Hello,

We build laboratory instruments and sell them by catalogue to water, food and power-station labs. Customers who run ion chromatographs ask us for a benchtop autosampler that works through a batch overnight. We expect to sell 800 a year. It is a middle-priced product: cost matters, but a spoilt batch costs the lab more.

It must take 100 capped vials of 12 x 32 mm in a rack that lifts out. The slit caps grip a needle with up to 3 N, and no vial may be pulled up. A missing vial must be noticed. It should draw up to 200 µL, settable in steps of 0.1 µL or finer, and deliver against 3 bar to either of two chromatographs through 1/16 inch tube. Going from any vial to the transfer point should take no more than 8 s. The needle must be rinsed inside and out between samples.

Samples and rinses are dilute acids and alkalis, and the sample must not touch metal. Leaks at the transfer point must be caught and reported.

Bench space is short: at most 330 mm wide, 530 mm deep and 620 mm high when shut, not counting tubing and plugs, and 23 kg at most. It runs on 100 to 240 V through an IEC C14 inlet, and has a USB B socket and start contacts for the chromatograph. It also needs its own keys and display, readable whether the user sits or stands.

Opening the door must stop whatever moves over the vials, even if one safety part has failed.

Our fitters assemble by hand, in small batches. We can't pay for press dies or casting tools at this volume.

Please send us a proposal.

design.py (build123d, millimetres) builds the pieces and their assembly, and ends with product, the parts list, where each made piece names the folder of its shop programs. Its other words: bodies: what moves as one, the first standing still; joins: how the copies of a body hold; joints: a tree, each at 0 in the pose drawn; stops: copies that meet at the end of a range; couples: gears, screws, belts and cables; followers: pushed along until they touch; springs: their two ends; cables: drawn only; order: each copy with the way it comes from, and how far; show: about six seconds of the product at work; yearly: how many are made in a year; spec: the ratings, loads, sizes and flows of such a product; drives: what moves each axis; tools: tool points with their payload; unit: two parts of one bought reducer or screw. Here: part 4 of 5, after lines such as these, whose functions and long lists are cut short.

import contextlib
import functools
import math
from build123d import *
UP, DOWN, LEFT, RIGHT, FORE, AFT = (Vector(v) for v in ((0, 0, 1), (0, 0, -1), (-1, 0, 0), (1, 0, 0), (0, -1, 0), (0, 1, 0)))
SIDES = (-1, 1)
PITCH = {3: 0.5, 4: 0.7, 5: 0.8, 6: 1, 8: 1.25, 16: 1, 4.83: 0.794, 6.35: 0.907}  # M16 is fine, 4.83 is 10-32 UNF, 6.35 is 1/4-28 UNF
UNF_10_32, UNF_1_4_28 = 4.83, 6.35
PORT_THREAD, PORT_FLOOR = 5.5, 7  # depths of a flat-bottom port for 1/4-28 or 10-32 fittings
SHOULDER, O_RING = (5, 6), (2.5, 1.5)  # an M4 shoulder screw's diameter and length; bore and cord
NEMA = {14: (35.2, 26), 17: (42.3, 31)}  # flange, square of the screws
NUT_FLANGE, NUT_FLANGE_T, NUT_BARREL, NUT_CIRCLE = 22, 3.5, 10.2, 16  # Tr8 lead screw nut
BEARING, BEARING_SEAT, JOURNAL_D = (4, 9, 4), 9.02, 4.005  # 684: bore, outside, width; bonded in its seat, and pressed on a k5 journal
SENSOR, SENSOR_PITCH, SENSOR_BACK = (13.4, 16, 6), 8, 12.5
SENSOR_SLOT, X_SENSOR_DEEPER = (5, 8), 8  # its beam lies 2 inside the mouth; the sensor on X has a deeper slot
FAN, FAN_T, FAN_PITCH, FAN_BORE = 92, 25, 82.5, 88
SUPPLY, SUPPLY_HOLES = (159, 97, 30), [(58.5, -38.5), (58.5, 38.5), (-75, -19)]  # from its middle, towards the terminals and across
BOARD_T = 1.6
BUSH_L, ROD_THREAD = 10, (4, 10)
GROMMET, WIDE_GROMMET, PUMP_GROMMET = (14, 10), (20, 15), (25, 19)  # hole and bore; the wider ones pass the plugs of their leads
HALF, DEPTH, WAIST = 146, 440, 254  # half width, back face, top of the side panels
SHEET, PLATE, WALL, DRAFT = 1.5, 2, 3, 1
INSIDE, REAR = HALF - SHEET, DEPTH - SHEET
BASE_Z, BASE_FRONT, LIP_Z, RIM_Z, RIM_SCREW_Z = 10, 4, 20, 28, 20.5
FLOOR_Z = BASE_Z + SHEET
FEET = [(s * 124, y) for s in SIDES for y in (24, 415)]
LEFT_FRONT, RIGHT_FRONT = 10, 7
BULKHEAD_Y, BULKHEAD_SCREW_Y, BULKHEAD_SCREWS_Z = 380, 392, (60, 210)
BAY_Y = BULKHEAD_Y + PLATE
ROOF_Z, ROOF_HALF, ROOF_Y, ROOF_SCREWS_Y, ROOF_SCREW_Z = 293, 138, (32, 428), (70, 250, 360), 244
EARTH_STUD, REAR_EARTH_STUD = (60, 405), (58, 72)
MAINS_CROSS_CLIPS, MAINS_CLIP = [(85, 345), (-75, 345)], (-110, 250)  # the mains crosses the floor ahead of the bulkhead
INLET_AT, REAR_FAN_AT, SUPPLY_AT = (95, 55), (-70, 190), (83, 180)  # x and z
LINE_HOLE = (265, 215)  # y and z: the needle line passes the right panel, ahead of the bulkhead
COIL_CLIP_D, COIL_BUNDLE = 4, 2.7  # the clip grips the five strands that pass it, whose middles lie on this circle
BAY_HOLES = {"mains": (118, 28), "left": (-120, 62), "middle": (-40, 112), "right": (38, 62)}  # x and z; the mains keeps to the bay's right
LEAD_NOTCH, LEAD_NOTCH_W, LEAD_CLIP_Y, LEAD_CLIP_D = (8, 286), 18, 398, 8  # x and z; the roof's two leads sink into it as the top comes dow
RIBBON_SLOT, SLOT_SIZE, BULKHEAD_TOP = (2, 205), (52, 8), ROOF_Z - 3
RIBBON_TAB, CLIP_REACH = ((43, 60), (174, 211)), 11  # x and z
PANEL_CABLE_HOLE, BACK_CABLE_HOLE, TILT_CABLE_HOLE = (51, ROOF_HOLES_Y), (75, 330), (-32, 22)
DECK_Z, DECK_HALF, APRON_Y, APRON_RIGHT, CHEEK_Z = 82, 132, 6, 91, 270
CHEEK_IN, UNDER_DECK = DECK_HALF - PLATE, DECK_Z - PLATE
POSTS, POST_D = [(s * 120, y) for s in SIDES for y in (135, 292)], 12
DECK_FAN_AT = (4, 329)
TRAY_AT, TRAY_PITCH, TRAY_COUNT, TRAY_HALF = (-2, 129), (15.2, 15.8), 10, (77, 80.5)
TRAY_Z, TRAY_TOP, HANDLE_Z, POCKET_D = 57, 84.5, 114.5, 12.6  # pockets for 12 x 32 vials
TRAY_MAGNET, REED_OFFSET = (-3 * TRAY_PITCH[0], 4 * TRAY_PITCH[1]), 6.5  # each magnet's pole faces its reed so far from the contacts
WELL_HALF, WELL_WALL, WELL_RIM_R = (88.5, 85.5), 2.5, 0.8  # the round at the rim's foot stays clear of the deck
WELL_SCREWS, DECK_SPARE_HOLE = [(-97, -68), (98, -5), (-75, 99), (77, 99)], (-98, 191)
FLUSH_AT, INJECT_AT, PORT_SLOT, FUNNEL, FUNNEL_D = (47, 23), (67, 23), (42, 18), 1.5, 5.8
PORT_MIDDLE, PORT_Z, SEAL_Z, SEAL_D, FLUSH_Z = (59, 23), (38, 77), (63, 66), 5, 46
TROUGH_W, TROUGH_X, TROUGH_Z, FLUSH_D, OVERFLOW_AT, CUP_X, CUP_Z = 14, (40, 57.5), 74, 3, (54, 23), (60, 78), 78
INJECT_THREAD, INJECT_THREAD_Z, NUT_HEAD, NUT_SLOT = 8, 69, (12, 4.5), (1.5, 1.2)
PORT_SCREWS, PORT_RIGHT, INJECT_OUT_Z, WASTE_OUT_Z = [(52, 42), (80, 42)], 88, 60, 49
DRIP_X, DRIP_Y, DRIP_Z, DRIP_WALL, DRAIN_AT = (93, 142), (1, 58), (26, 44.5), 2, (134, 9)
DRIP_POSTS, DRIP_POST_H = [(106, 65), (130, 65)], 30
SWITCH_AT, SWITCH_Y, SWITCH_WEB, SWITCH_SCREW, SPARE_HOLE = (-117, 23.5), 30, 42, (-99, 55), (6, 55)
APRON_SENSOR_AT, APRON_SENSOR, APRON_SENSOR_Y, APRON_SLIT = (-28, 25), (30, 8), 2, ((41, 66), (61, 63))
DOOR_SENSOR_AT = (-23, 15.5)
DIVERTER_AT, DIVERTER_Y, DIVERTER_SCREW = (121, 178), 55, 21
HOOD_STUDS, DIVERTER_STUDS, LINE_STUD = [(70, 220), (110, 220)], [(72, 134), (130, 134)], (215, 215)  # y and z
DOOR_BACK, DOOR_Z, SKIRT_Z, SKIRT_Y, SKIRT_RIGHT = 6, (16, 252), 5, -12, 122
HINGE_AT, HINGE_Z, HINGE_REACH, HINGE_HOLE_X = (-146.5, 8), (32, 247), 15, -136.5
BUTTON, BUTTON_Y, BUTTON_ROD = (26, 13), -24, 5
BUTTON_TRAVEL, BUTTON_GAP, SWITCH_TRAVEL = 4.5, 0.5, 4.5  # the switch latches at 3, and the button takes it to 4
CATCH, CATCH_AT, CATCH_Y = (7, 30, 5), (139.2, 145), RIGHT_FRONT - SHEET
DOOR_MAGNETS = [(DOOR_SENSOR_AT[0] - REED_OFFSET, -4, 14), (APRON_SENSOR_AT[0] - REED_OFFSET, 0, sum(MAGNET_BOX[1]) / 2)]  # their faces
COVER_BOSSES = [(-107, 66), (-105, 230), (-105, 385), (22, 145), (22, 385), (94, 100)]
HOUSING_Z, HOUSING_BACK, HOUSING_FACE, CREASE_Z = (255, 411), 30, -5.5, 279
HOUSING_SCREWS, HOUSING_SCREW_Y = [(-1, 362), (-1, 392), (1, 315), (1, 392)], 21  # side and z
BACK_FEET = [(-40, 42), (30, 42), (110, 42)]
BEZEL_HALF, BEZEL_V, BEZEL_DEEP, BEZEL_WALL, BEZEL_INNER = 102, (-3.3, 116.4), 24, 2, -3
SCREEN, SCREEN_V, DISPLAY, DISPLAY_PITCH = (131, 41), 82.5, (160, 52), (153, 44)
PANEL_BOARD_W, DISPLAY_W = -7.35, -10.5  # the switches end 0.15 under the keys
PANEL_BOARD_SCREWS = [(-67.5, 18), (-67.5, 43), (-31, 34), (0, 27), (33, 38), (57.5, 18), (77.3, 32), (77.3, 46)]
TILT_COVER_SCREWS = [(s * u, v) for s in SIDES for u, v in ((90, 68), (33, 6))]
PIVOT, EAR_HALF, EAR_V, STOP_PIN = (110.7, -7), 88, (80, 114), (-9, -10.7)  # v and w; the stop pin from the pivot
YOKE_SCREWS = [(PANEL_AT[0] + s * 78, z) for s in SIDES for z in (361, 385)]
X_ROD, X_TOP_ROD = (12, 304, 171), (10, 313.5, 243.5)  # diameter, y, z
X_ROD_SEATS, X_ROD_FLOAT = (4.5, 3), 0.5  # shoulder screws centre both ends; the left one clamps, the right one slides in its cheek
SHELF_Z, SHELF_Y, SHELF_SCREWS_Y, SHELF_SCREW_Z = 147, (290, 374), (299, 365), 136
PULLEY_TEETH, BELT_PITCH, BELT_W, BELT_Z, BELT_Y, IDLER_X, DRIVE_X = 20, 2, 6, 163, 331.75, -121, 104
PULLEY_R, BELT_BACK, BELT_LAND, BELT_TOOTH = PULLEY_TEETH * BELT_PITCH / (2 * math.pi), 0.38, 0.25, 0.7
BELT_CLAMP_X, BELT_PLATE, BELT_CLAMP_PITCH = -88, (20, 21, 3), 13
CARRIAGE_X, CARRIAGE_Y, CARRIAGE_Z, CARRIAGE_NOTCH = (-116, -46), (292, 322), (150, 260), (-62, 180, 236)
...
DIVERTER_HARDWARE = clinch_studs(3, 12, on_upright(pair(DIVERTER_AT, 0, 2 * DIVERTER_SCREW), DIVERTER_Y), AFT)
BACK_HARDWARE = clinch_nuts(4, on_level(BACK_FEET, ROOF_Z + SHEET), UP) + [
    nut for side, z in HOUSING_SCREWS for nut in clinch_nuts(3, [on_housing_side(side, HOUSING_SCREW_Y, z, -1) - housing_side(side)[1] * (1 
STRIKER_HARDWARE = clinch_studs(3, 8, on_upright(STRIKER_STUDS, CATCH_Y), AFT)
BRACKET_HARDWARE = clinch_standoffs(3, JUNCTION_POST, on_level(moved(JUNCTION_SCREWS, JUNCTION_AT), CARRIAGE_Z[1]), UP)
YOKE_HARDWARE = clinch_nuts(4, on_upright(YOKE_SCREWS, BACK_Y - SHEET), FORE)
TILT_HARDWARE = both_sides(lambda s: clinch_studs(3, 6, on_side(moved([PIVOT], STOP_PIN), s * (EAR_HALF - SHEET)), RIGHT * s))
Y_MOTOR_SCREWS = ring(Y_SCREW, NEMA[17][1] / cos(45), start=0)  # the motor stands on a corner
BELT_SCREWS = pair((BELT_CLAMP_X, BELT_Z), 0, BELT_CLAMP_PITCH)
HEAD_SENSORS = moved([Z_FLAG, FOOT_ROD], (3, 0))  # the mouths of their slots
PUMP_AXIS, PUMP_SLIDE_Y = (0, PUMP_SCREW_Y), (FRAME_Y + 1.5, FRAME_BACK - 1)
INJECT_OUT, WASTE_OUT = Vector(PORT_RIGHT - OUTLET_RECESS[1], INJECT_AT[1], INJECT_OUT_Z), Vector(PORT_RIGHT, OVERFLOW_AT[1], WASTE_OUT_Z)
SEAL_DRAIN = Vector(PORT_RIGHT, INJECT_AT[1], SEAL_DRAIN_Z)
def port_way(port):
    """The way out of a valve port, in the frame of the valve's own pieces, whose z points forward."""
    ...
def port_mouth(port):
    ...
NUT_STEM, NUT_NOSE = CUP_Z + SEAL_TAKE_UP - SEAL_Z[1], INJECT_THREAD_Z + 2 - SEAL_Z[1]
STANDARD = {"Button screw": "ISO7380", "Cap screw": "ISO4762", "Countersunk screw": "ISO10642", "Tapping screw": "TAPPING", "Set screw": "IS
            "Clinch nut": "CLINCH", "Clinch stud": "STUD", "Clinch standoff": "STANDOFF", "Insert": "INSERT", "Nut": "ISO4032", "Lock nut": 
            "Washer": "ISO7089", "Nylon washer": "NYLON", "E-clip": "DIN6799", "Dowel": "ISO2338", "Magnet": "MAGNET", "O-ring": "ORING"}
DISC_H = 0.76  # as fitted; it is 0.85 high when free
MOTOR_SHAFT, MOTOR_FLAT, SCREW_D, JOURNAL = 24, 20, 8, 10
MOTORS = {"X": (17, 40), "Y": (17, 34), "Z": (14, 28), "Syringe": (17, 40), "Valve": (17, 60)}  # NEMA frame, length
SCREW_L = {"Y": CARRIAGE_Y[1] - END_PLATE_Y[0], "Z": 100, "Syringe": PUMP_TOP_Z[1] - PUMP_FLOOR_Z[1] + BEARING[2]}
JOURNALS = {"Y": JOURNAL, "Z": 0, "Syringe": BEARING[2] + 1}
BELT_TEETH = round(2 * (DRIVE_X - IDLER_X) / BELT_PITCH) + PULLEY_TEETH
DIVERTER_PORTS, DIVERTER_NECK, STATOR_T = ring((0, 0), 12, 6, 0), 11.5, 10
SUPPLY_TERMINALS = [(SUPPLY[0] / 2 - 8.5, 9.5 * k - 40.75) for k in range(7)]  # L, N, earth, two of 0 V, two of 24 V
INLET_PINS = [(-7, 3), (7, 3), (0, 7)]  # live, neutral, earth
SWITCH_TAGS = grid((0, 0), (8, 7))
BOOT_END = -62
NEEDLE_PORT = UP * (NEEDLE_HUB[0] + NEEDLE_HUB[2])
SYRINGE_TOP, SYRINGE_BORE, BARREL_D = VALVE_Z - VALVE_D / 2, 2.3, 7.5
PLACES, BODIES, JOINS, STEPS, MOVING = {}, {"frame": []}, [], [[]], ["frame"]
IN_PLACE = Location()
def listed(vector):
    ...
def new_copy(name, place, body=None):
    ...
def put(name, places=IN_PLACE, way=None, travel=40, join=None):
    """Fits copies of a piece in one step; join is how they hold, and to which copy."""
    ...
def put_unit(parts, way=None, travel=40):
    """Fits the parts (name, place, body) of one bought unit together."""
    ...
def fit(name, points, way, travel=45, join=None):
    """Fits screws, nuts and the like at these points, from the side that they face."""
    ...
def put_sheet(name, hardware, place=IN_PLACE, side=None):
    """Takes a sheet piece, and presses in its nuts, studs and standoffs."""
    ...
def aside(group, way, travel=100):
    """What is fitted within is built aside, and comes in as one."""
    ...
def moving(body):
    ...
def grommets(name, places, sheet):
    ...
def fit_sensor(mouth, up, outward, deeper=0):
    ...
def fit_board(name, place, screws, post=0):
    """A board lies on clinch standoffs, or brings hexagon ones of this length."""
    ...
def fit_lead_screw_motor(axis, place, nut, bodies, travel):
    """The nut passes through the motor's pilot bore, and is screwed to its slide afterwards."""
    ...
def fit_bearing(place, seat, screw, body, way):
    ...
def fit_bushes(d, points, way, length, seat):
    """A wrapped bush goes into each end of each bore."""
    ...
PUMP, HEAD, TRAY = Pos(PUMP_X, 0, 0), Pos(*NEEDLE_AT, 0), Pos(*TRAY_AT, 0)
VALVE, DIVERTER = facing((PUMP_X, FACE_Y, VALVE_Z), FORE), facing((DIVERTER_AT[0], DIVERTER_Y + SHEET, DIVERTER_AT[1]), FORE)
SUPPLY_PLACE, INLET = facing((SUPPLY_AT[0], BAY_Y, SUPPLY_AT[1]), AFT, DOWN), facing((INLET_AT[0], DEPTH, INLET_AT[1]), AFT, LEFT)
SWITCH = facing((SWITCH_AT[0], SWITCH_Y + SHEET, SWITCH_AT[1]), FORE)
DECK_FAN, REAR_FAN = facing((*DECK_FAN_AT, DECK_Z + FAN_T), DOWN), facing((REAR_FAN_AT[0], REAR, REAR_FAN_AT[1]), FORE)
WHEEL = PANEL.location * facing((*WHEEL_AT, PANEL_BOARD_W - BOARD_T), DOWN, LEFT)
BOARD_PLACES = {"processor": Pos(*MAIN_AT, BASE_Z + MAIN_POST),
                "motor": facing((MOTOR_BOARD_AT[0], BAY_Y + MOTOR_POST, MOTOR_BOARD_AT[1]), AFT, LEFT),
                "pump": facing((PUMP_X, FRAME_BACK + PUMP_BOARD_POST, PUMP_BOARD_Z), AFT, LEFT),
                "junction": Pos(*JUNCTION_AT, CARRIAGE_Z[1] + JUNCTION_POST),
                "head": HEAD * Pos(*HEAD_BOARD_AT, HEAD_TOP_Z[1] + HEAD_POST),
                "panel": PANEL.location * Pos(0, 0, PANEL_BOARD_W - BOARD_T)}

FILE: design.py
MOTOR_PLACES = {"X": Pos(*X_MOTOR_AT, SHELF_Z - PLATE) * Rot(0, 0, 270),
                "Y": facing((Y_SCREW[0], CARRIAGE_Y[1], Y_SCREW[1]), FORE) * Rot(0, 0, 135),
                "Z": HEAD * facing((*Z_SCREW, HEAD_TOP_Z[1]), DOWN, AFT),
                "Syringe": PUMP * facing((*PUMP_AXIS, PUMP_TOP_Z[1]), DOWN),
                "Valve": facing((PUMP_X, VALVE_MOUNT_Y[1], VALVE_Z), FORE)}
NEEDLE_FITTING = HEAD * Pos(NEEDLE_PORT + UP * SLIDE_Z[1])
TRAY_MAGNET_AT, = moved([TRAY_MAGNET], TRAY_AT)
APRON_SENSOR_PLACE = facing((APRON_SENSOR_AT[0], APRON_Y, APRON_SENSOR_AT[1]), FORE)
LEAK_AT = (118, 42, DRIP_Z[0] + 2)
UNION, CAP, FILTER = facing((-22, 242, 455), (-11, -3, -7)), facing((-38, 220, 371), (-12, -3, 5)), facing((143, 240, 357), (3, 0, -4))


def pump_points(points, z):
    return on_level(moved(points, (PUMP_X, 0)), z)


def head_points(points, z):
    return on_level(moved(points, NEEDLE_AT), z)


def panel_points(points, w):
    return [on_panel(u, v, w) for u, v in points]


def valve_port(port):
    """The place of what is screwed into a port."""
    return VALVE * facing(port_mouth(port), port_way(port), UP)


def build_base():
    base = put_sheet("Base", BASE_HARDWARE)
    put("Rubber foot", [Pos(*foot, 0) for foot in FEET], DOWN)
    put("Deck post", [Pos(*post, FLOOR_Z) for post in POSTS], UP)
    fit("Button screw M4x10", on_level(POSTS, BASE_Z), DOWN)
    fit("Hex spacer M3x30", on_level(DRIP_POSTS, FLOOR_Z), UP)
    fit("Button screw M3x8", on_level(DRIP_POSTS, BASE_Z), DOWN)
    z = FLOOR_Z
    for turns in ((0,), (150, 75, -25)):  # the inlet's earth goes on first, under a nut of its own
        for turn in turns:
            put("Earth terminal", Pos(*EARTH_STUD, z) * Rot(0, 0, turn), UP)
            z += 0.8
        for name, high in (("Spring washer", 0.9), ("Nut M4", 3.2)):
            fit(name, on_level([EARTH_STUD], z), UP)
            z += high
    put("Line clip", [Pos(*clip, FLOOR_Z) * Rot(0, 0, 90) for clip in MAINS_CROSS_CLIPS] + [Pos(*MAINS_CLIP, FLOOR_Z)], UP)
    fit("Nut M4", on_level(MAINS_CLIP_STUDS, FLOOR_Z + 2.4), UP)
    fit_board("Processor board", BOARD_PLACES["processor"], MAIN_SCREWS)
    put("Reed sensor", facing((DOOR_SENSOR_AT[0], BASE_FRONT, DOOR_SENSOR_AT[1] + 1), FORE), FORE, join=("glue", base))


def build_deck():
    with aside("deck", UP):
        deck = put_sheet("Deck", DECK_HARDWARE)
        put("Apron sensor", APRON_SENSOR_PLACE, FORE, join=("snap", deck))
        with aside("ports", DOWN, 80):
            put("Port block")
            with aside("seal", UP, 40):
                put("Needle seal", Pos(*INJECT_AT, SEAL_Z[0]))
                put("O-ring 2.5x1.5", Pos(*INJECT_AT, SEAL_Z[0] + 1), DOWN, 10)
            put("Inject nut", Pos(*INJECT_AT, SEAL_Z[1]), UP)
            fit("Tube fitting", [INJECT_OUT], RIGHT)
            fit("Waste fitting", [WASTE_OUT, SEAL_DRAIN], RIGHT)
        fit("Button screw M4x10", on_upright(PORT_SCREWS, APRON_Y), FORE)
        with aside("switch", DOWN, 70):
            put_sheet("Switch bracket", SWITCH_HARDWARE)
            put_unit([("Mains switch", SWITCH, None), ("Switch plunger", SWITCH, "switch plunger")], AFT)
            fit("Button screw M3x5", on_upright(pair(SWITCH_AT, 20, 0), SWITCH_Y), FORE)
            put("Switch boot", SWITCH, AFT, join=("press", "Mains switch-1"))
        fit("Button screw M4x8", on_upright([SWITCH_SCREW], APRON_Y), FORE)
        with aside("well", DOWN, 80):
            well = put("Tray well", TRAY)
            fit("Insert M4x6", on_level(moved(WELL_SCREWS, TRAY_AT), UNDER_DECK), UP, join=("press", well))
            put("Reed sensor", facing(Vector(*TRAY_MAGNET_AT, TRAY_Z - WELL_WALL) + FORE * REED_OFFSET, DOWN, AFT), DOWN, join=("glue", well))
        fit("Cap screw M4x8", on_level(moved(WELL_SCREWS, TRAY_AT), DECK_Z), UP)
        put_unit([("Fan", DECK_FAN, None), ("Fan rotor", DECK_FAN, "deck fan")], UP, 200)
        put("Fan guard", Pos(*DECK_FAN_AT, DECK_Z + FAN_T), UP, 200)
        fit("Button screw M4x35", on_level(grid(DECK_FAN_AT, FAN_PITCH), DECK_Z + FAN_T + SHEET), UP)
    fit("Cap screw M4x10", on_level(POSTS, DECK_Z), UP)
    with aside("drip tray", FORE):
        drip = put("Drip tray")
        put("Leak sensor", Pos(LEAK_AT), UP, join=("glue", drip))
        put("Drain elbow", Pos(*DRAIN_AT, 0) * Rot(0, 0, -85), DOWN, join=("glue", drip))
    fit("Button screw M3x8", on_level(DRIP_POSTS, DRIP_Z[1]), UP)


def build_x_drive():
    pulley = Pos(*X_MOTOR_AT, BELT_Z - 11.5) * Rot(0, 0, 270)
    with aside("shelf", FORE, 400):
        put_sheet("Shelf", SHELF_HARDWARE)
        put_unit([("X motor", MOTOR_PLACES["X"], None), ("X motor shaft", MOTOR_PLACES["X"], "x pulley")], DOWN)
        fit("Button screw M3x6", on_level(grid(X_MOTOR_AT, NEMA[17][1]), SHELF_Z), UP)
        put("Idler post", Pos(*IDLER_AT, SHELF_Z), UP)
        fit("Button screw M4x8", on_level([IDLER_AT], SHELF_Z - PLATE), DOWN)
        with moving("x pulley"):
            put("Drive pulley", pulley, UP)
            for way, r in ((RIGHT, 2), (AFT, 2.5)):
                place = pulley * facing(way * (r + 5) + UP * 3.5, way)
                put("Set screw M3x5", place, Plane(place).z_dir, 15)
        with moving("idler"):
            put("Idler", Pos(*IDLER_AT, BELT_Z - 4.5) * Rot(0, 0, 180 / PULLEY_TEETH), UP)
        put("E-clip 4", Pos(*IDLER_AT, BELT_Z + 4.6), LEFT, 15)
        STEPS[-1].append({"put": [new_copy("Belt", Pos(*IDLER_AT, BELT_Z))], "in_place": "wound"})  # the endless belt is laid over both pulleys
    for s in SIDES:
        fit("Button screw M4x8", on_side(SHELF_SCREWS, s * DECK_HALF), RIGHT * s)
    with aside("tray", UP):
        tray = put("Tray", TRAY, join=("rests", "Tray well-1"))
        put("Magnet 6x3", Pos(*TRAY_MAGNET_AT, TRAY_Z), DOWN, join=("glue", tray))

def build_head():
    top_z, floor_z = HEAD_TOP_Z, HEAD_FLOOR_Z
    slider = put("Slider")
    fit_bushes(ROD_D, on_upright(Y_RODS, SLIDER_Y[0]), AFT, SLIDER_Y[1] - SLIDER_Y[0], slider)
    for z, way in ((top_z[0], UP), (floor_z[1], DOWN)):
        fit("Dowel 3x12", [p - way * DOWEL_SEAT for p in head_points(HEAD_DOWELS, z)], way, 15, ("press", slider))
    top = put("Head top", HEAD, UP)
    fit("Button screw M4x12", head_points(HEAD_SCREWS, top_z[1]), UP)
    put("Dowel 3x12", Pos(*Y_FLAG, top_z[0] + 0.5), UP, join=("press", top))
    fit_lead_screw_motor("Z", MOTOR_PLACES["Z"], HEAD * Pos(*Z_SCREW, SLIDE_Z[1]), ("head", "z screw", "needle"), 110)
    fit("Button screw M3x10", head_points(grid(Z_SCREW, NEMA[14][1]), top_z[0]), DOWN)
    for mouth in head_points(HEAD_SENSORS, top_z[1]):
        fit_sensor(mouth, UP, RIGHT)
    fit_board("Head board", BOARD_PLACES["head"], HEAD_BOARD_SCREWS, HEAD_POST)
    put("Film clamp", facing((FILM_X, FILM_HEAD_CLAMP_Y, top_z[1] + HEAD_POST + BOARD_T), UP, AFT), UP, join=("glue", "Head board-1"))
    with moving("needle"):
        with aside("needle slide", DOWN, 120):
            slide = put("Needle slide", HEAD)
            put("Slide bush", HEAD * Pos(*Z_ROD, floor_z[1] - Z_RANGE[0]), UP, join=("glue", slide))
            put("Dowel 3x35", HEAD * Pos(*Z_FLAG, SLIDE_Z[1] - 8), UP, join=("press", slide))
            put_unit([(name, HEAD * Pos(0, 0, SLIDE_Z[1]), None) for name in ("Needle", "Needle sleeve")], UP, 140)
            put("Slim fitting", NEEDLE_FITTING, UP)
        fit("Button screw M3x20", head_points(pair(Z_SCREW, NUT_CIRCLE, 0), SLIDE_Z[0]), DOWN)
    with moving("foot"):
        rod = put("Foot rod", HEAD * Pos(*FOOT_ROD, HEEL_Z + 1), DOWN, 180)
        put("E-clip 4", HEAD * Pos(*FOOT_ROD, SLIDE_Z[1]), LEFT, 50)
    with aside("head floor", DOWN, 170):
        floor = put("Head floor", HEAD)
        put("Z rod", HEAD * Pos(*Z_ROD, floor_z[0]), UP, join=("press", floor))
    fit("Button screw M4x20", head_points(HEAD_SCREWS, floor_z[0]), DOWN)
    put("Foot spring", HEAD * Pos(*FOOT_ROD, FOOT_Z[1]), DOWN, 60)
    with moving("foot"), aside("foot", DOWN, 70):
        foot = put("Stripper foot", HEAD, join=("press", rod))
        put("Foot pin", HEAD * Pos(*FOOT_PIN, HEEL_Z + 1), UP, join=("press", foot))


def build_arm():
    (left, right), (front, back), top = CARRIAGE_X, CARRIAGE_Y, CARRIAGE_Z[1]
    with aside("arm", FORE, 420):
        with moving("arm"):
            carriage = put("Carriage")
            for d, y, z in (X_ROD, X_TOP_ROD):
                fit_bushes(d, [(left, y, z)], RIGHT, right - left, carriage)
            fit_lead_screw_motor("Y", MOTOR_PLACES["Y"], facing((Y_SCREW[0], SLIDER_Y[1], Y_SCREW[1]), AFT), ("arm", "y screw", "head"), 310)
            fit("Cap screw M3x30", on_upright(Y_MOTOR_SCREWS, front + 4), FORE)
            put("Y rod", [facing(p, FORE) for p in on_upright(Y_RODS, front + ROD_SEAT)], FORE, 300, ("glue", carriage))
            fit_sensor((left, X_HOME_Y, top), UP, LEFT, X_SENSOR_DEEPER)
            fit_sensor((*Y_HOME, top), UP, FORE)
            with aside("ribbon bracket", AFT, 70):
                bracket = put_sheet("Ribbon bracket", BRACKET_HARDWARE)
                fit_board("Junction board", BOARD_PLACES["junction"], JUNCTION_SCREWS)
                fit("Ribbon clamp", [(RIBBON_CLAMPS_X[1], BRACKET_Y, RIBBON_SLOT[1])], AFT, join=("glue", bracket))
            fit("Button screw M3x6", on_level(BRACKET_SCREWS, top + SHEET), UP)
            fit("Buffer", on_upright(Y_RODS[1:], front), FORE, 280)
        with moving("head"):
            with aside("head", FORE, 290):
                build_head()
            fit("Cap screw M3x35", on_upright(pair(Y_SCREW, NUT_CIRCLE, 0), SLIDER_Y[0]), FORE)
        with moving("arm"):
            fit("Buffer", on_upright(Y_RODS[1:], END_PLATE_Y[1] + BUFFER[2]), FORE)
            end = put("End plate", IN_PLACE, FORE)
            fit_bearing(facing((Y_SCREW[0], END_PLATE_Y[0], Y_SCREW[1]), AFT), end, "Y screw-1", "y screw", FORE)
            fit("Washer M4", on_upright(Y_RODS[:1], END_PLATE_Y[0]), FORE)
            fit("Button screw M4x12", on_upright(Y_RODS[:1], END_PLATE_Y[0] - 0.8) + on_upright(Y_RODS[1:], END_PLATE_Y[0]), FORE)
            with aside("spine", LEFT):
                spine = put("Spine")
                put("Film clamp", [facing((FILM_X, y, RAIL_Z - PLATE), DOWN, AFT) for y in FILM_CLAMPS_Y], DOWN, 20, ("glue", spine))
            fit("Button screw M3x8", on_side(SPINE_SCREWS, left - PLATE), LEFT)
        for name, (_, y, z) in (("Lower X rod", X_ROD), ("Upper X rod", X_TOP_ROD)):
            put(name, facing((-CHEEK_IN, y, z), RIGHT), RIGHT, 100)
        for s in SIDES:
            fit("Buffer", on_side([X_TOP_ROD[1:]], s * (CHEEK_IN - BUFFER[2])), RIGHT * s)
    fit("Shoulder screw", on_side(X_ROD_ENDS, -DECK_HALF), LEFT)
    fit("Button screw M3x20", on_side([X_FLAG], -DECK_HALF), LEFT)  # the X flag: it darkens its sensor from X = 2 to the buffer
    fit("Shoulder screw", on_side(X_ROD_ENDS, CHEEK_IN - X_ROD_FLOAT - X_ROD_SEATS[1] + SHOULDER[1]), RIGHT)
    with moving("arm"):
        teeth = BELT_Y - PULLEY_R + BELT_LAND + BELT_TOOTH
        for y in (back, teeth):
            put("Belt plate", facing((BELT_CLAMP_X, y, BELT_Z), AFT), [RIGHT * 80, UP * 150])
        fit("Button screw M3x12", on_upright(BELT_SCREWS, teeth + BELT_PLATE[2]), AFT)


def build_bay():
    with aside("bulkhead", UP, 300):
        bulkhead = put_sheet("Bulkhead", BULKHEAD_HARDWARE)
        mains, *others = [facing(p, AFT) for p in on_upright(BAY_HOLES.values(), BAY_Y)]
        grommets("Grommet 2", [mains], bulkhead)
        grommets("Wide grommet 2", others, bulkhead)
        put("Edge grommet", IN_PLACE, UP, 20, ("glue", bulkhead))
        fit("Slot grommet", on_upright([RIBBON_SLOT], BAY_Y), AFT, 15, ("snap", bulkhead))
        fit("Ribbon clamp", [(RIBBON_CLAMPS_X[0], BULKHEAD_Y, RIBBON_SLOT[1])], FORE, join=("glue", bulkhead))
        put("Power supply", SUPPLY_PLACE, AFT)
        fit("Button screw M3x4", on_upright(SUPPLY_SCREWS, BULKHEAD_Y), FORE)  # its maker allows them 2 mm, and no deeper
        fit_board("Motor board", BOARD_PLACES["motor"], MOTOR_SCREWS)
    fit("Button screw M4x8", on_upright(DECK_TIES, BAY_Y), AFT)


def build_right_side():
    with aside("right side", RIGHT):
        panel = put_sheet("Right panel", SIDE_HARDWARE[1])
        grommets("Grommet 1.5", [facing((HALF, *LINE_HOLE), RIGHT)], panel)
        with aside("striker", FORE, 30):
            put_sheet("Striker", STRIKER_HARDWARE)
        fit("Nut M3", on_upright(STRIKER_STUDS, RIGHT_FRONT + SHEET), AFT, 12)
        with aside("diverter", LEFT):
            put_sheet("Diverter bracket", DIVERTER_HARDWARE)
            put_unit([("Diverter actuator", DIVERTER, None), ("Diverter stator", DIVERTER, None), ("Diverter rotor", DIVERTER, "diverter")], AFT, 120)
            fit("Nut M3", on_upright(pair(DIVERTER_AT, 0, 2 * DIVERTER_SCREW), DIVERTER_Y + SHEET + 3), AFT, 12)
            for port in DIVERTER_PORTS[3:]:
                put("Slim fitting", DIVERTER * Pos(*port, DIVERTER_NECK + STATOR_T), FORE)
        fit("Nut M4", on_side(DIVERTER_STUDS, INSIDE - SHEET), LEFT)
        put("Diverter hood", IN_PLACE, LEFT, 60)
        fit("Nut M4", on_side(HOOD_STUDS, INSIDE - SHEET), LEFT)
        put("Coil clip", facing((INSIDE, LINE_STUD[0], LINE_STUD[1] + CLIP_REACH), LEFT, DOWN), LEFT)
        fit("Nut M4", on_side([LINE_STUD], INSIDE - 2.4), LEFT)
    fit("Button screw M4x8", on_side(BASE_SCREWS + BULKHEAD_SCREWS, HALF), RIGHT)


def build_door():
    (x, z), hinge = SWITCH_AT, on_upright(DOOR_SCREWS, DOOR_BACK)
    with aside("door", FORE):
        door = put("Door")
        put("Window", IN_PLACE, AFT, 50, ("glue", door))
        fit("Insert M3x4", hinge, AFT, join=("press", door))
        fit("Magnet 6x3", [Vector(face) + FORE * 3 for face in DOOR_MAGNETS], AFT, join=("glue", door))
        fit("Door catch", on_upright([CATCH_AT], CATCH_Y), AFT, join=("glue", door))
        with aside("button", FORE):
            with moving("button"):
                cap = put("Power button", facing((x, SKIRT_Y - BUTTON_TRAVEL, z), FORE))
                put("Button rod", facing((x, BUTTON_Y + 2, z), AFT), AFT, join=("glue", cap))
            put("Button spring", facing((x, BUTTON_Y + 2, z), AFT), AFT, 50)
        with moving("button"):
            put("E-clip 4", facing((x, 0, z), AFT, LEFT), RIGHT, 10)
    fit("Button screw M3x6", on_upright(DOOR_SCREWS, DOOR_BACK + 1), AFT)


def build_left_side():
    with aside("left side", [FORE * 30, LEFT * 350]):
        put_sheet("Left panel", SIDE_HARDWARE[-1])
        put_unit([("Fixed hinge leaf", Pos(*HINGE_AT, 0), None), ("Door hinge leaf", Pos(*HINGE_AT, 0), "door")], FORE)
        fit("Button screw M3x6", on_upright(HINGE_SCREWS, LEFT_FRONT - 1), FORE)
        with moving("door"):
            build_door()
    fit("Button screw M4x8", on_side(BASE_SCREWS + BULKHEAD_SCREWS, -HALF), LEFT)


def build_rear():
    fan_screws = grid(REAR_FAN_AT, FAN_PITCH)
    with aside("rear", AFT):
        put_sheet("Rear panel", REAR_HARDWARE)
        put("Earth terminal", facing((REAR_EARTH_STUD[0], REAR, REAR_EARTH_STUD[1]), FORE, DOWN), FORE)
        fit("Spring washer", on_upright([REAR_EARTH_STUD], REAR - 0.8), FORE)
        fit("Nut M4", on_upright([REAR_EARTH_STUD], REAR - 1.7), FORE)
        put("Mains inlet", INLET, AFT, 50)
        fit("Countersunk screw M3x8", on_upright(INLET_SCREWS, DEPTH + 3), AFT)
        put_unit([("Fan", REAR_FAN, None), ("Fan rotor", REAR_FAN, "rear fan")], FORE)
        fit("Button screw M4x30", on_upright(fan_screws, DEPTH), AFT)
        fit("Nut M4", on_upright(fan_screws, REAR - FAN_T), FORE)
    fit("Button screw M4x8", on_upright(REAR_RIM_SCREWS + REAR_SIDE_SCREWS[-1] + REAR_SIDE_SCREWS[1], DEPTH), AFT)


def build_valve():
    turn, crossed, web = Rot(0, 0, PORTS["C"]), Rot(0, 0, PORTS["C"] + 90), VALVE_MOUNT_Y[0]
    coupling = facing((PUMP_X, web - 4, VALVE_Z), FORE) * crossed
    with aside("valve drive", AFT):
        put("Valve mount", PUMP)
        put_unit([("Valve motor", MOTOR_PLACES["Valve"], None), ("Valve motor shaft", MOTOR_PLACES["Valve"] * crossed, "valve")], AFT)
        fit("Button screw M3x10", on_upright(grid((PUMP_X, VALVE_Z), NEMA[17][1]), web), FORE)
        with moving("valve"):
            with aside("coupling", FORE):
                put("Coupling", coupling)
                put("Set screw M3x5", coupling * facing((7, 0, COUPLING_SCREW), RIGHT), Plane(coupling).x_dir, 15)
    fit("Button screw M3x10", on_upright([(PUMP_X + s * FACE_SCREW_X, z) for s in SIDES for z in FACE_SCREWS_Z[2:]], FACE_Y), FORE)
    with aside("valve", FORE):
        put("Valve body", VALVE)
        with moving("valve"):
            put("Valve plug", VALVE * turn, AFT)
            put("Valve stem", VALVE * turn, AFT)
        put("Wave spring", VALVE * Pos(0, 0, GLAND_Z[1]), AFT)
        put("Valve gland", VALVE, AFT)
        for port in PORTS:
            put("Line fitting" if port in "CE" else "Port plug", valve_port(port), Plane(valve_port(port)).z_dir, 20)
    fit("Slotted screw M3x35", on_upright(pair((PUMP_X, VALVE_Z), 2 * VALVE_SCREW_X, 0), VALVE_FRONT), FORE)


def build_pump():
    (low, high), syringe = PUMP_SLIDE_Z, Pos(PUMP_X, SYRINGE_Y, SYRINGE_TOP)
    put("Upper block", PUMP)
    fit_lead_screw_motor("Syringe", MOTOR_PLACES["Syringe"], PUMP * Pos(*PUMP_AXIS, high), (None, "syringe screw", "plunger"), 120)
    fit("Cap screw M3x10", pump_points(grid(PUMP_AXIS, NEMA[17][1]), PUMP_TOP_Z[0] + 4), DOWN)
    with moving("plunger"):
        with aside("pump slide", DOWN, 110):
            slide = put("Pump slide", PUMP)
            fit_bushes(ROD_D, pump_points(PUMP_RODS, low), UP, high - low, slide)
            fit("Drive pin", [(PUMP_X, PUMP_SLIDE_Y[0] + 8, PLUNGER_Z)], FORE, join=("glue", slide))
            fit("Dowel 3x12", [(PUMP_X, FRAME_BACK - 7, PUMP_FLAG_Z)], AFT, join=("press", slide))
        fit("Cap screw M3x30", pump_points(pair(PUMP_AXIS, 0, NUT_CIRCLE), low), DOWN)
    put("Buffer", [Pos(p) for p in pump_points(PUMP_RODS, high)], FORE)
    with aside("lower block", DOWN, 130):
        lower = put("Lower block", PUMP)
        fit("Pump rod", pump_points(PUMP_RODS, PUMP_FLOOR_Z[0] + 1), UP, join=("glue", lower))
        fit("Buffer", pump_points(PUMP_RODS, PUMP_FLOOR_Z[1]), UP, 120)
        fit_bearing(PUMP * Pos(*PUMP_AXIS, PUMP_FLOOR_Z[1] - BEARING[2]), lower, "Syringe screw-1", "syringe screw", UP)
    with aside("face plate", FORE, 40):
        plate = put("Face plate", PUMP)
        fit("Dowel 3x8", on_upright(moved(VALVE_DOWELS, (PUMP_X, VALVE_Z)), FRAME_Y), FORE, 15, ("press", plate))
        fit("Hex spacer M3x30", on_upright(moved(SHIELD_SCREWS, (PUMP_X, 0)), FACE_Y), FORE)
        fit("Countersunk screw M3x8", on_upright(moved(SHIELD_SCREWS, (PUMP_X, 0)), FRAME_Y), AFT)
    fit("Button screw M3x10", on_upright([(PUMP_X + s * FACE_SCREW_X, z) for s in SIDES for z in FACE_SCREWS_Z[:2]], FACE_Y), FORE)
    fit_sensor((PUMP_X, FRAME_BACK, PUMP_HOME_Z - SENSOR_BACK), AFT, DOWN)
    fit_board("Pump board", BOARD_PLACES["pump"], PUMP_BOARD_SCREWS, PUMP_BOARD_POST)
    build_valve()
    put_unit([*[(f"Syringe {part}", syringe, None) for part in ("hub", "barrel", "collar")], ("Syringe plunger", syringe, "plunger")], [DOWN * 8, FORE * 40])
    with moving("plunger"):
        fit("Thumb screw", [(PUMP_X, SYRINGE_Y - 2, PLUNGER_Z)], FORE)
    for s, name in zip(SIDES, ("Left tower shell", "Right tower shell")):
        put(name, PUMP, RIGHT * s, 60)
        fit("Button screw M3x8", on_side(SHELL_SCREWS, PUMP_X + s * (FRAME_HALF + 2.5)), RIGHT * s)
    put("Syringe guard", PUMP, [UP * 45, FORE * 60])  # so it also clears the well's front wall in service
    fit("Button screw M3x6", on_upright(moved(SHIELD_SCREWS, (PUMP_X, 0)), SHIELD_Y - SHEET), FORE)


def build_keypad_panel():
    front, tilted = PANEL.z_dir, PANEL.location
    put_sheet("Yoke", YOKE_HARDWARE)
    with moving("panel"):
        cover = put_sheet("Tilt cover", TILT_HARDWARE, tilted, -PANEL.y_dir)
        grommets("Wide grommet 1.5", [tilted * Pos(*TILT_CABLE_HOLE, -BEZEL_DEEP)], cover)
    for s in SIDES:
        at = lambda u: [on_panel(s * u, *PIVOT)]
        put("Nylon washer M3", facing(at(EAR_HALF)[0], RIGHT * s), PANEL.y_dir, 20)
        fit("Button screw M3x10", at(EAR_HALF + 0.5 + SHEET), RIGHT * s)
        # The nut is set to about 450 N on two disc springs: both pivots then hold 1.4 N m, three times the panel's weight and a key's push.
        stack = EAR_HALF - SHEET - 2 * DISC_H
        fit("Disc spring", at(EAR_HALF - SHEET), LEFT * s, 15)
        put("Disc spring", facing(at(stack)[0], RIGHT * s), LEFT * s, 15)
        fit("Washer M3", at(stack), LEFT * s, 15)
        fit("Lock nut M3", at(stack - 0.5), LEFT * s, 15)
    with moving("panel"):
        with aside("bezel", front):
            bezel = put("Bezel", tilted)
            put("Keypad", tilted, front, join=("glue", bezel))
            with aside("panel board", -front):
                board = put("Panel board", BOARD_PLACES["panel"])
                pot, _ = put_unit([("Contrast pot", WHEEL, None), ("Contrast wheel", WHEEL, "contrast wheel")], -front)
                JOINS.append([pot, board, "solder"])
            put("Display", tilted * Pos(0, SCREEN_V, DISPLAY_W), -front)
            fit("Tapping screw 2.2x6.5", panel_points(PANEL_BOARD_SCREWS, PANEL_BOARD_W - BOARD_T), -front)
            fit("Tapping screw 2.9x9.5", panel_points(grid((0, SCREEN_V), DISPLAY_PITCH), DISPLAY_W - BOARD_T), -front)
        fit("Tapping screw 2.9x9.5", panel_points(TILT_COVER_SCREWS, TILT_W), -front)
    with aside("panel back", AFT):
        back = put_sheet("Panel back", BACK_HARDWARE)
        grommets("Wide grommet 1.5", [facing((BACK_CABLE_HOLE[0], HOUSING_BACK, BACK_CABLE_HOLE[1]), AFT)], back)
    fit("Button screw M4x8", on_upright(YOKE_SCREWS, HOUSING_BACK), AFT)
    put("Panel housing", IN_PLACE, FORE)
    for side, z in HOUSING_SCREWS:
        out = housing_side(side)[1]
        fit("Button screw M3x6", [on_housing_side(side, HOUSING_SCREW_Y, z, -1) - out], out)


def build_top():
    """Its two leads hang from their clip into the bay, and are plugged in from behind before the rear panel goes on."""
    under = ROOF_Z - SHEET
    with aside("top", UP):
        roof = put_sheet("Roof", ROOF_HARDWARE)
        grommets("Pump grommet", [Pos(*PUMP_CABLE_HOLE, ROOF_Z)], roof)
        grommets("Wide grommet 1.5", [Pos(*PANEL_CABLE_HOLE, ROOF_Z)], roof)
        with aside("top cover", UP, 130):
            cover = put("Top cover")
            fit("Insert M4x6", on_level(COVER_BOSSES, ROOF_Z), DOWN, join=("press", cover))
        fit("Button screw M4x8", on_level(COVER_BOSSES, under), DOWN)
        fit("Tower spacer", on_level(PUMP_SCREWS, ROOF_Z), UP)
        with aside("pump", UP):
            build_pump()
        fit("Button screw M4x20", on_level(PUMP_SCREWS, under), DOWN)
        with aside("keypad panel", [FORE * 22, RIGHT * 5, FORE * 100]):
            build_keypad_panel()
        fit("Button screw M4x8", on_level(BACK_FEET, under), DOWN)
        put("Lead clip", facing((LEAD_NOTCH[0], LEAD_CLIP_Y, under), DOWN), DOWN)
        fit("Nut M4", on_level([LEAD_CLIP_STUD], under - 2.4), DOWN)
    for s in SIDES:
        fit("Button screw M4x8", on_side(ROOF_SCREWS, s * HALF), RIGHT * s)
    for name, place in (("Line union", UNION), ("Bottle cap", CAP), ("Line filter", FILTER)):  # they hang on the flush line
        put(name, place, UP)


for build in (build_base, build_deck, build_x_drive, build_arm, build_bay, build_right_side, build_left_side, build_top, build_rear):
    build()


def copies(name, piece):
    return [place * piece for place in PLACES[name]]


# ---------------------------------------------------------------- the product

STEEL, ALUMINIUM, ALLOY, SHAFT, ACETAL, STAINLESS = "steel DC01", "aluminium 5052-H32", "aluminium 6061-T6", "stainless steel 304", "acetal (POM)", "stainless steel 303"
PAINT, PLASTIC, BLACK, TAN = "#e4e1d8 paint", "#e4e1d8 plastic", "black anodised", "#b9a583 plastic"

MADE = [(STEEL, PAINT, ["Base", "Left panel", "Right panel", "Rear panel", "Deck", "Roof", "Shelf", "Switch bracket", "Diverter bracket", "Diverter hood"]),
        (STEEL, "black paint", ["Fan guard"]), (STEEL, "zinc steel", ["Striker"]),
        (ALUMINIUM, "aluminium", ["Bulkhead", "Belt plate", "Ribbon bracket", "Yoke", "Tilt cover"]), (ALUMINIUM, PAINT, ["Panel back", "Syringe guard"]), (ALUMINIUM, BLACK, ["Spine", "Face plate"]),
        ("ABS V0", PLASTIC, ["Top cover", "Panel housing", "Bezel", "Door", "Power button", "Left tower shell", "Right tower shell"]),
        ("ABS", "#f1f0ea plastic", ["Drip tray", "Button rod"]), ("ABS", "#8f8e88 plastic", ["Tray well"]), ("ABS", "#cfcfca plastic", ["Tray"]),
        ("acrylic", "smoked clear", ["Window"]), ("PC", "#9a9b9c plastic", ["Keypad"]), ("rubber NBR", "black rubber", ["Buffer"]),
        (ALLOY, BLACK, ["Carriage", "End plate", "Slider", "Head top", "Head floor", "Needle slide", "Pump slide"]),
        (ALLOY, "aluminium", ["Lower block", "Upper block", "Valve mount", "Coupling", "Deck post"]),
        (SHAFT, "ground stainless steel", ["Lower X rod", "Upper X rod", "Y rod", "Z rod", "Pump rod"]), (STAINLESS, "stainless steel", ["Foot rod", "Foot pin", "Idler post", "Drive pin", "Valve stem"]),
        ("stainless steel 304", "stainless steel", ["Foot spring", "Button spring"]), ("phosphor bronze", "bronze", ["Slide bush"]),
        ("PPSU", "#151314 plastic", ["Valve body"]), ("PPSU", "#f1f0ea plastic", ["Port block"]), ("PPSU", TAN, ["Inject nut"]),
        (ACETAL, "#151314 plastic", ["Valve gland", "Stripper foot"]),
        ("PTFE", "white plastic", ["Valve plug", "Needle seal"]),
        ("FR4", "green plastic", ["Processor board", "Motor board", "Junction board", "Head board", "Panel board"]), ("FR4", "black plastic", ["Pump board"])]


def thread(male, d, start, end, pitch=None):
    return {"male": male, "d": d, "pitch": pitch or PITCH[d], "from": listed(start), "to": listed(end)}


def tapped_holes(d, points, z, end):
    return [thread(False, d, (x, y, z), (x, y, end)) for x, y in points]


def bought(name, material, finish, grams, threads=None, **more):
    return {"bought": name, "material": material, "finish": finish, "grams": grams, **({"threads": threads} if threads else {}), **more}


def motor_pieces(axis, name, grams, lead=0):
    motor = {f"{axis} motor": bought(name, "laminated steel", "black paint", grams, tapped_holes(3, grid((0, 0), NEMA[MOTORS[axis][0]][1]), 0, -4.5))}
    if not lead:
        return {**motor, f"{axis} motor shaft": bought(name, STAINLESS, "ground steel", 4)}
    length = SCREW_L[axis] - JOURNALS[axis]
    return {**motor, f"{axis} screw": bought(name, "stainless steel 304", "rolled steel", round(0.35 * length), [thread(True, SCREW_D, (0, 0, 3), (0, 0, length), lead)]),
            f"{axis} nut": bought(name, "brass", "brass", 12, [thread(False, SCREW_D, (0, 0, -10), (0, 0, NUT_FLANGE_T), lead), *tapped_holes(3, ring((0, 0), NUT_CIRCLE, start=0), 0, NUT_FLANGE_T)])}


def hex_standoff(length):
    return bought(f"hexagon standoff M3 x {length}, male-female", "brass", "brass", 1 + length // 6, [thread(True, 3, (0, 0, 0), (0, 0, -6)), *tapped_holes(3, [(0, 0)], length, max(length - 8, 0.3))])


FAN_NAME, HINGE_NAME = "axial fan 92 x 92 x 25, 24 V, 87 m3/h", "piano hinge 30 x 1, 215 long, punched to order"
SWITCH_NAME, POT_NAME = "mains push switch, latching, 2 poles, 250 V 8 A, travel 4.5", "thumbwheel potentiometer 10k, wheel 24"
DIVERTER_NAME, SYRINGE_NAME = "two-position six-port PEEK valve with stepper actuator and end stops, 1 A", "glass pump syringe 250 uL, 60 mm stroke, PTFE tip, 1/4-28, eye 4.2"
NEEDLE_NAME = "PEEK sampling needle 1/16 inch with stainless support sleeve; hub 10-32 male below, coned 10-32 port above"
QUARTER, TEN_32 = ([thread(True, size, (0, 0, 0), (0, 0, 0.7 - PORT_THREAD))] for size in (UNF_1_4_28, UNF_10_32))
BOUGHT = {
    **motor_pieces("X", f"NEMA 17 stepper motor with plug socket, 40 long, D shaft 5 with a flat {MOTOR_FLAT} long, 0.42 N m, 1.2 A", 276),
    **motor_pieces("Y", "lead screw stepper motor 17 x 34, 0.26 N m, 1 A, Tr8 x 12, 300 long", 215, Y_LEAD),
    **motor_pieces("Z", "lead screw stepper motor 14 x 28, 0.12 N m, 0.8 A, Tr8 x 2, 100 long", 140, Z_LEAD),
    **motor_pieces("Syringe", "lead screw stepper motor 17 x 40, 0.42 N m, 1.7 A, Tr8 x 2, 110 long", 274, PUMP_LEAD),
    **motor_pieces("Valve", "NEMA stepper motor 17, 42 x 60, D shaft 5, 0.65 N m, 2.1 A, with 400-line encoder and index", 480),
    "Drive pulley": bought("timing pulley GT2, 20 teeth, 6 mm belt, bore 5", "aluminium 6061", "aluminium", 6, [thread(False, 3, way * 2.5 + UP * 3.5, way * 8 + UP * 3.5) for way in (RIGHT, AFT)]),
    "Idler": bought("idler pulley GT2, 20 teeth, 6 mm belt, on ball bearings, bore 5", "aluminium 6061", "aluminium", 4),
    "Belt": bought(f"timing belt round-tooth 2 mm, 6 wide, endless, {BELT_TEETH * BELT_PITCH} long, {BELT_TEETH} teeth", "rubber", "black rubber", 3.6, flexible=True),
    "Bearing inner ring": {"bought": "BEARING 684"}, "Bearing outer ring": {"bought": "BEARING 684"},
    **{f"Bush {d}": bought(f"wrapped composite bush {d} x {d + 2} x {BUSH_L}", "mild steel strip with sintered bronze and PTFE lining", "tin-plated steel", d / 4) for d in (10, 12)},
    "Fan": bought(FAN_NAME, "pbt, glass-filled", "black plastic", 50), "Fan rotor": bought(FAN_NAME, "pbt, glass-filled", "dark grey plastic", 34),
    "Diverter actuator": bought(DIVERTER_NAME, "aluminium", "black paint", 480), "Diverter rotor": bought(DIVERTER_NAME, "PEEK", TAN, 3),
    "Diverter stator": bought(DIVERTER_NAME, "PEEK", "#d8bf94 plastic", 8, tapped_holes(UNF_10_32, DIVERTER_PORTS, DIVERTER_NECK + STATOR_T, DIVERTER_NECK + STATOR_T - PORT_THREAD)),
    "Power supply": bought("enclosed power supply 24 V 150 W, 6.5 A, 159 x 97 x 30", "aluminium", "aluminium", 480, tapped_holes(3, SUPPLY_HOLES, 0, 3)),
    "Mains inlet": bought("IEC appliance inlet C14, 10 A, with fuse T 3.15 A, screwed, 6.3 mm tabs", "pa6", "black plastic", 18),
    "Mains switch": bought(SWITCH_NAME, "pa6", "black plastic", 14, tapped_holes(3, pair((0, 0), 20, 0), 0, -3)), "Switch plunger": bought(SWITCH_NAME, "pa6", "white plastic", 1),
    "Switch boot": bought("insulating boot for a mains switch 14 x 13, with cable neck", "soft PVC", "black plastic", 3, flexible=True),
    "Earth terminal": bought("crimped ring lug M4 for 1 mm2", "copper", "tin-plated copper", 0.7),
    "Slot sensor": bought("slotted photo sensor, 5 mm slot, 5 V", "pc", "black plastic", 3), "Reed sensor": bought("reed switch sensor 24 x 7 x 6, 30 V 0.5 A", "abs", "#3a3438 plastic", 2),
    "Deep slot sensor": bought("slotted photo sensor, 5 mm slot, 16 deep, 5 V", "pc", "black plastic", 4),
    "Leak sensor": bought("optical leak sensor, 5 V", "polysulfone", "grey plastic", 2),
    "Display": bought("graphic LCD module 240 x 64, blue, backlit, 5 V", "glass", "#1c5ce8 plastic", 130),
    "Contrast pot": bought(POT_NAME, "phenolic", "black plastic", 1), "Contrast wheel": bought(POT_NAME, "pa6", "#6e6a66 plastic", 1),
    "Fixed hinge leaf": bought(HINGE_NAME, "steel", PAINT, 35), "Door hinge leaf": bought(HINGE_NAME, "steel", PAINT, 28),
    "Door catch": bought("sealed channel magnet 30 x 7 x 5, 15 N", "ferrite in a zinc-plated steel channel", "zinc steel", 6),
    "Apron sensor": bought("snap-in reed switch sensor 30 x 8, 30 V 0.5 A", "pa6", "#3a3438 plastic", 3),
    "Rubber foot": bought("rubber foot with stud 20 x 10, M6 x 6", "rubber on a steel stud", "black rubber", 8, [thread(True, 6, (0, 0, BASE_Z), (0, 0, BASE_Z + 6), 1)]),
    **{name: bought(f"push-in rubber grommet {hole} x {bore} for {t} mm sheet", "rubber", "black rubber", grams, flexible=True) for name, (hole, bore), t, grams in (
        ("Grommet 1.5", GROMMET, SHEET, 0.8), ("Grommet 2", GROMMET, PLATE, 0.8), ("Wide grommet 1.5", WIDE_GROMMET, SHEET, 1.3), ("Wide grommet 2", WIDE_GROMMET, PLATE, 1.4),
        ("Pump grommet", PUMP_GROMMET, SHEET, 1.9))},
    "Edge grommet": bought("adhesive-lined edge grommet strip for 2 mm sheet, 36 long", "polyethylene", "black plastic", 0.25, flexible=True),
    "Tower spacer": bought("aluminium round spacer M4 x 11, plain, outside 8", "aluminium", "aluminium", 1.1),
    "Slot grommet": bought("oblong rubber grommet for a slot 52 x 8 in 2 mm sheet", "rubber", "black rubber", 1.8, flexible=True),
    "Ribbon clamp": bought("self-adhesive flat cable clamp, 44 mm opening", "pa6", "grey plastic", 1.8),
    "Film clamp": bought("self-adhesive flat cable clamp, 14 mm opening", "pa6", "grey plastic", 0.4),
    "Shoulder screw": bought("socket shoulder screw 5 x 6, M4", STAINLESS, "stainless steel", 3.3, [thread(True, 4, (0, 0, -SHOULDER[1] - 2), (0, 0, -SHOULDER[1] - 8))]),
    "Slotted screw M3x35": bought("slotted pan head screw M3 x 35, stainless", "stainless steel 304", "stainless steel", 2.2, [thread(True, 3, (0, 0, -16), (0, 0, -35))]),
    "Wave spring": bought("crest-to-crest wave spring 13.6 x 10.6, 5 free, 80 N at 3", "stainless spring steel 17-7 PH", "stainless steel", 0.5, flexible=True),
    "Spring washer": bought("spring lock washer M4, DIN 127 B, 4.1 x 7.6 x 0.9", "zinc steel", "zinc steel", 0.19),
    "Disc spring": bought("conical disc spring washer DIN 6796, 7 x 3.2 x 0.6", "spring steel 51CrV4", "phosphated, dark grey", 0.14, flexible=True),
    **{f"Hex standoff M3x{length}": hex_standoff(length) for length in (HEAD_POST, PUMP_BOARD_POST)},
    "Hex spacer M3x30": bought("brass hexagon spacer M3 x 30, tapped both ends", "brass", "brass", 6, tapped_holes(3, [(0, 0)], 0, 8) + tapped_holes(3, [(0, 0)], DRIP_POST_H, DRIP_POST_H - 8)),
    "Line clip": bought("nylon P-clip 6 mm, 10 wide, M4, black", "pa6", "black plastic", 0.7, flexible=True),
    "Coil clip": bought(f"nylon P-clip {COIL_CLIP_D} mm, 10 wide, M4, black", "pa6", "black plastic", 0.5, flexible=True),
    "Lead clip": bought(f"nylon P-clip {LEAD_CLIP_D} mm, 10 wide, M4, black", "pa6", "black plastic", 0.8, flexible=True),
    "Needle": bought(NEEDLE_NAME, "PEEK", TAN, 1, TEN_32 + [thread(False, UNF_10_32, NEEDLE_PORT, NEEDLE_PORT + DOWN * PORT_THREAD)]),
    "Needle sleeve": bought(NEEDLE_NAME, "stainless steel 316", "stainless steel", 1.8),
    "Tube fitting": bought("long flangeless fitting 1/4-28 for 1/16 inch tube", "PEEK", TAN, 1.2, QUARTER),
    "Waste fitting": bought("short flangeless fitting 1/4-28 for 1/8 inch tube", "ETFE", "white plastic", 0.7, QUARTER),
    "Slim fitting": bought("slim coned fitting 10-32 for 1/16 inch tube", "PEEK", "black plastic", 0.4, TEN_32),
    "Line fitting": bought("flangeless fitting 1/4-28 for 1/16 inch tube", "PEEK", TAN, 0.9, QUARTER), "Port plug": bought("port plug 1/4-28", "ETFE", "black plastic", 1, QUARTER),
    "Thumb screw": bought("knurled thumb screw M3 x 10", STAINLESS, "stainless steel", 2, [thread(True, 3, (0, 0, 0), (0, 0, -10))]),
    "Syringe hub": bought(SYRINGE_NAME, "stainless steel 316", "stainless steel", 4, [thread(True, UNF_1_4_28, (0, 0, 0), (0, 0, PORT_THREAD - 0.7))]),
    "Syringe barrel": bought(SYRINGE_NAME, "glass", "clear", 7), "Syringe collar": bought(SYRINGE_NAME, "PTFE", "#c9c9cf plastic", 1.5),
    "Syringe plunger": bought(SYRINGE_NAME, "stainless steel 316", "stainless steel", 3),
    "Drain elbow": bought("drain elbow for 9 mm spout and hose", "abs", "white plastic", 2),
    "Line union": bought("tube union 1/16 to 1/8 inch with two nuts", "ETFE", "#ece8da plastic", 3),
    "Bottle cap": bought("GL 45 bottle cap with tube port and vent", "pp", "#8b8d8f plastic", 15), "Line filter": bought("PEEK end-line filter, 10 um", "PEEK", "#8a7a58 plastic", 2),
}
PIECES = {name: {"folder": name.lower().replace(" ", "_"), "material": material, "finish": finish} for material, finish, names in MADE for name in names}
PIECES.update(BOUGHT)
PIECES.update({name: {"bought": f"{STANDARD[name.rsplit(' ', 1)[0]]} {name.split()[-1]}"} for name in PLACES if name not in PIECES})
for name, piece in PIECES.items():
    if "screw" in name and piece.get("bought", "").startswith("ISO"):  # stainless, against acid and salt
        piece["bought"] += " A2"
PIECES["O-ring 2.5x1.5"]["material"] = "rubber FKM"
PIECES["Keypad"]["flexible"] = True  # the finger presses each switch through the film
PIECES["Port block"]["threads"] = [thread(False, INJECT_THREAD, (*INJECT_AT, CUP_Z), (*INJECT_AT, INJECT_THREAD_Z))]
PIECES["Inject nut"]["threads"] = [thread(True, INJECT_THREAD, (0, 0, NUT_NOSE), (0, 0, NUT_STEM - 2))]
PIECES["Valve body"]["threads"] = [thread(False, GLAND_THREAD, (0, 0, -VALVE_SPIGOT[1]), (0, 0, GLAND_Z[1] + 1))]
PIECES["Valve gland"]["threads"] = [thread(True, GLAND_THREAD, (0, 0, 1.6 - VALVE_SPIGOT[1]), (0, 0, GLAND_Z[1]))]


def cable(d, finish, *route):
    """A route lists points (x, y, z) or (x, y, z, direction); a name says which body carries those that follow."""
    body, stops = "frame", []
    for item in route:
        if isinstance(item, str):
            body = item
        else:
            stops.append((body, Vector(item[:3]), item[3] if len(item) > 3 else None))
    runs = [(b[1] - a[1]).normalized() for a, b in zip(stops, stops[1:])]
    ways = [way or (before + after).normalized() for (_, _, way), before, after in zip(stops, runs[:1] + runs, runs + runs[-1:])]
    return {"d": d, "finish": finish, "through": [[body, listed(point), listed(way)] for (body, point, _), way in zip(stops, ways)]}


def abreast(d, finishes, *route):
    """Leads side by side along one route."""
    cores = [cable(d, finish, *route) for finish in finishes]
    for k, core in enumerate(cores):
        for stop in core["through"]:
            stop[1] = listed(Vector(stop[1]) + Vector(stop[2]).cross(Vector(2, 3, 5)).normalized() * (k - (len(cores) - 1) / 2) * d)
    return cores


def socket(place, point, way=UP):
    spot = Plane(place * facing(point, way))
    return spot.origin, spot.z_dir


def leave(end, run=6):
    point, way = end
    return (*point, way), (*(point + way * run), way)


def reach(end, run=6):
    point, way = end
    return (*(point + way * run), -way), (*point, -way)


def plug(board, name, da=0, db=0):
    a, b = {"processor": MAIN_PLUGS, "motor": MOTOR_PLUGS, "pump": PUMP_PLUGS, "panel": PANEL_PLUGS, "junction": JUNCTION_PLUGS, "head": HEAD_PLUGS}[board][name]
    return socket(BOARD_PLACES[board], (a + da, b + db, 0 if board == "panel" else BOARD_T), DOWN if board == "panel" else UP)


def motor_socket(axis):
    frame, length = MOTORS[axis]
    return socket(MOTOR_PLACES[axis], (0, 5 - NEMA[frame][0] / 2, 5.5 - length), FORE)


def sensor_socket(number, deeper=0):
    return socket(PLACES["Deep slot sensor" if deeper else "Slot sensor"][number - 1], (1 - SENSOR[1] - deeper, 0, 3))


def through(hole, dx=0, dz=0, way=AFT):
    """Two points that lead a cable straight through a grommet in the bulkhead."""
    x, z = BAY_HOLES[hole]
    return [(x + dx, BULKHEAD_Y + PLATE / 2 + way.Y * dy, z + dz, way) for dy in (-4, 4)]


def mains_run(dx=0, dz=0):
    """From the bulkhead across the floor and along its left side, through three clips, into the switch's boot."""
    z = FLOOR_Z + 4.2 + dz
    return [*through("mains", dx, dz, FORE), *[(x + run, y - dx, z, LEFT) for x, y in MAINS_CROSS_CLIPS for run in (6, -6)],
            *[(MAINS_CLIP[0] + dx, MAINS_CLIP[1] + run, z, FORE) for run in (62, 6, -6)], (MAINS_CLIP[0] + dx, 130, 22 + dz, FORE),
            *[(SWITCH_AT[0] + dx, SWITCH_Y + SHEET - BOOT_END + dy, SWITCH_AT[1] + dz, FORE) for dy in (3, -12)]]


def mains_wires():
    """Live and neutral run from the inlet to the switch, and back to the supply. PVC sleeves are their second insulation all the way: one for each pair
    in the bay, where they stay 60 mm from the nearest board, and one for all four under the deck. The inlet's pair has a loop, to let the rear panel off."""
    terminal = lambda k: socket(SUPPLY_PLACE, (*SUPPLY_TERMINALS[k], SUPPLY[2] - 10.5), RIGHT)
    wires, colours = [cable(6, "black plastic", *mains_run())], ("brown plastic", "blue plastic")
    in_bay = [[(103, 393, 59, RIGHT), (124, 399, 58), (131, 417, 44), (121, 414, 28), (118, 396, 27, FORE)], [(119, 403, 92, DOWN), (118, 410, 58), (118, 406, 38), (118, 392, 30, FORE)]]
    for back, route in enumerate(in_bay):
        wires.append(cable(5, "black plastic", *route, through("mains", 0, 2.2 * back - 1.1, FORE)[0]))
        for k, core in enumerate(abreast(2.2, colours, *route)):
            start, tag = terminal(k) if back else socket(INLET, (*INLET_PINS[k], -32), DOWN), socket(SWITCH, (*SWITCH_TAGS[2 * k + back], -37), DOWN)
            sleeved = [(*point, Vector(way)) for _, point, way in core["through"]]
            wires.append(cable(2.2, colours[k], *leave(start, 3), *sleeved, *mains_run(2.2 * k - 1.1, 2.2 * back - 1.1), *reach(tag, 2)))
    lugs = [socket(place, (14, 0, 2.4), RIGHT) for place in PLACES["Earth terminal"]]
    earth = "#9ab52a plastic"
    wires.append(cable(2.4, earth, *leave(socket(INLET, (*INLET_PINS[2], -32), DOWN), 3), (104, 393, 52), (108, 397, 28), *reach(lugs[0], 14)))
    wires.append(cable(2.4, earth, *leave(terminal(2), 10), (55, 404, 75), (26, 408, 45), (27, 421, 24), *reach(lugs[1], 7)))
    wires.append(cable(2.4, earth, *leave(lugs[2], 6), (64, 432, 30), *reach(lugs[4], 12)))
    wires.append(cable(2.4, earth, *leave(terminal(3), 10), (86, 389, 76), (92, 388, 42), *reach(lugs[3], 12)))  # it earths 0 V
    for k, colour, along in ((4, "black plastic", -2.5), (5, "red plastic", 2.5)):
        x, clamp = terminal(k)[0].X, socket(BOARD_PLACES["motor"], (*moved([MOTOR_PLUGS["supply"]], (0, along))[0], BOARD_T), (-3, 0, 2))
        wires.append(cable(2.4, colour, *leave(terminal(k), 9), (x - 14, 412, 86), (26, 408 + along, 91), (12, 404 + along, 140), *reach(clamp, 13)))
    return wires


def ribbon():
    """It rolls between the bulkhead and the carriage's bracket on a radius of ten thicknesses, and is folded up to the junction board."""
    (count, pitch, thick), cores, (x, middle), half = RIBBON, [], RIBBON_SLOT, RIBBON_CLAMP[0] / 2 + 0.5
    fixed_y, moving_y = BULKHEAD_Y - RIBBON_CLAMP[2] / 2, BRACKET_Y + RIBBON_CLAMP[2] / 2
    for k in range(count):
        along = (k - (count - 1) / 2) * pitch
        z, end = middle + along, plug("junction", "ribbon", -along)
        fold, top = end[0].X, end[0].Z + 12
        cores.append(cable(thick, "#a89aa0 plastic", *leave(plug("motor", "arm", 0, along), 7), (x - 7.5, 405, z, RIGHT), (x, 397, z, FORE), (x, BULKHEAD_Y - 0.5, z, FORE),
                           (x + 3, fixed_y - 1.7, z, RIGHT), *[(RIBBON_CLAMPS_X[0] + s * half, fixed_y, z, RIGHT) for s in SIDES],
                           "arm", (RIBBON_CLAMPS_X[1] + half, moving_y, z, LEFT), (fold + 3, moving_y, z, LEFT), (fold, moving_y, z + 3, UP), (fold, moving_y, top - 5, UP),
                           (fold, (moving_y + end[0].Y) / 2, top, FORE), *reach(end, 7)))
    return cores
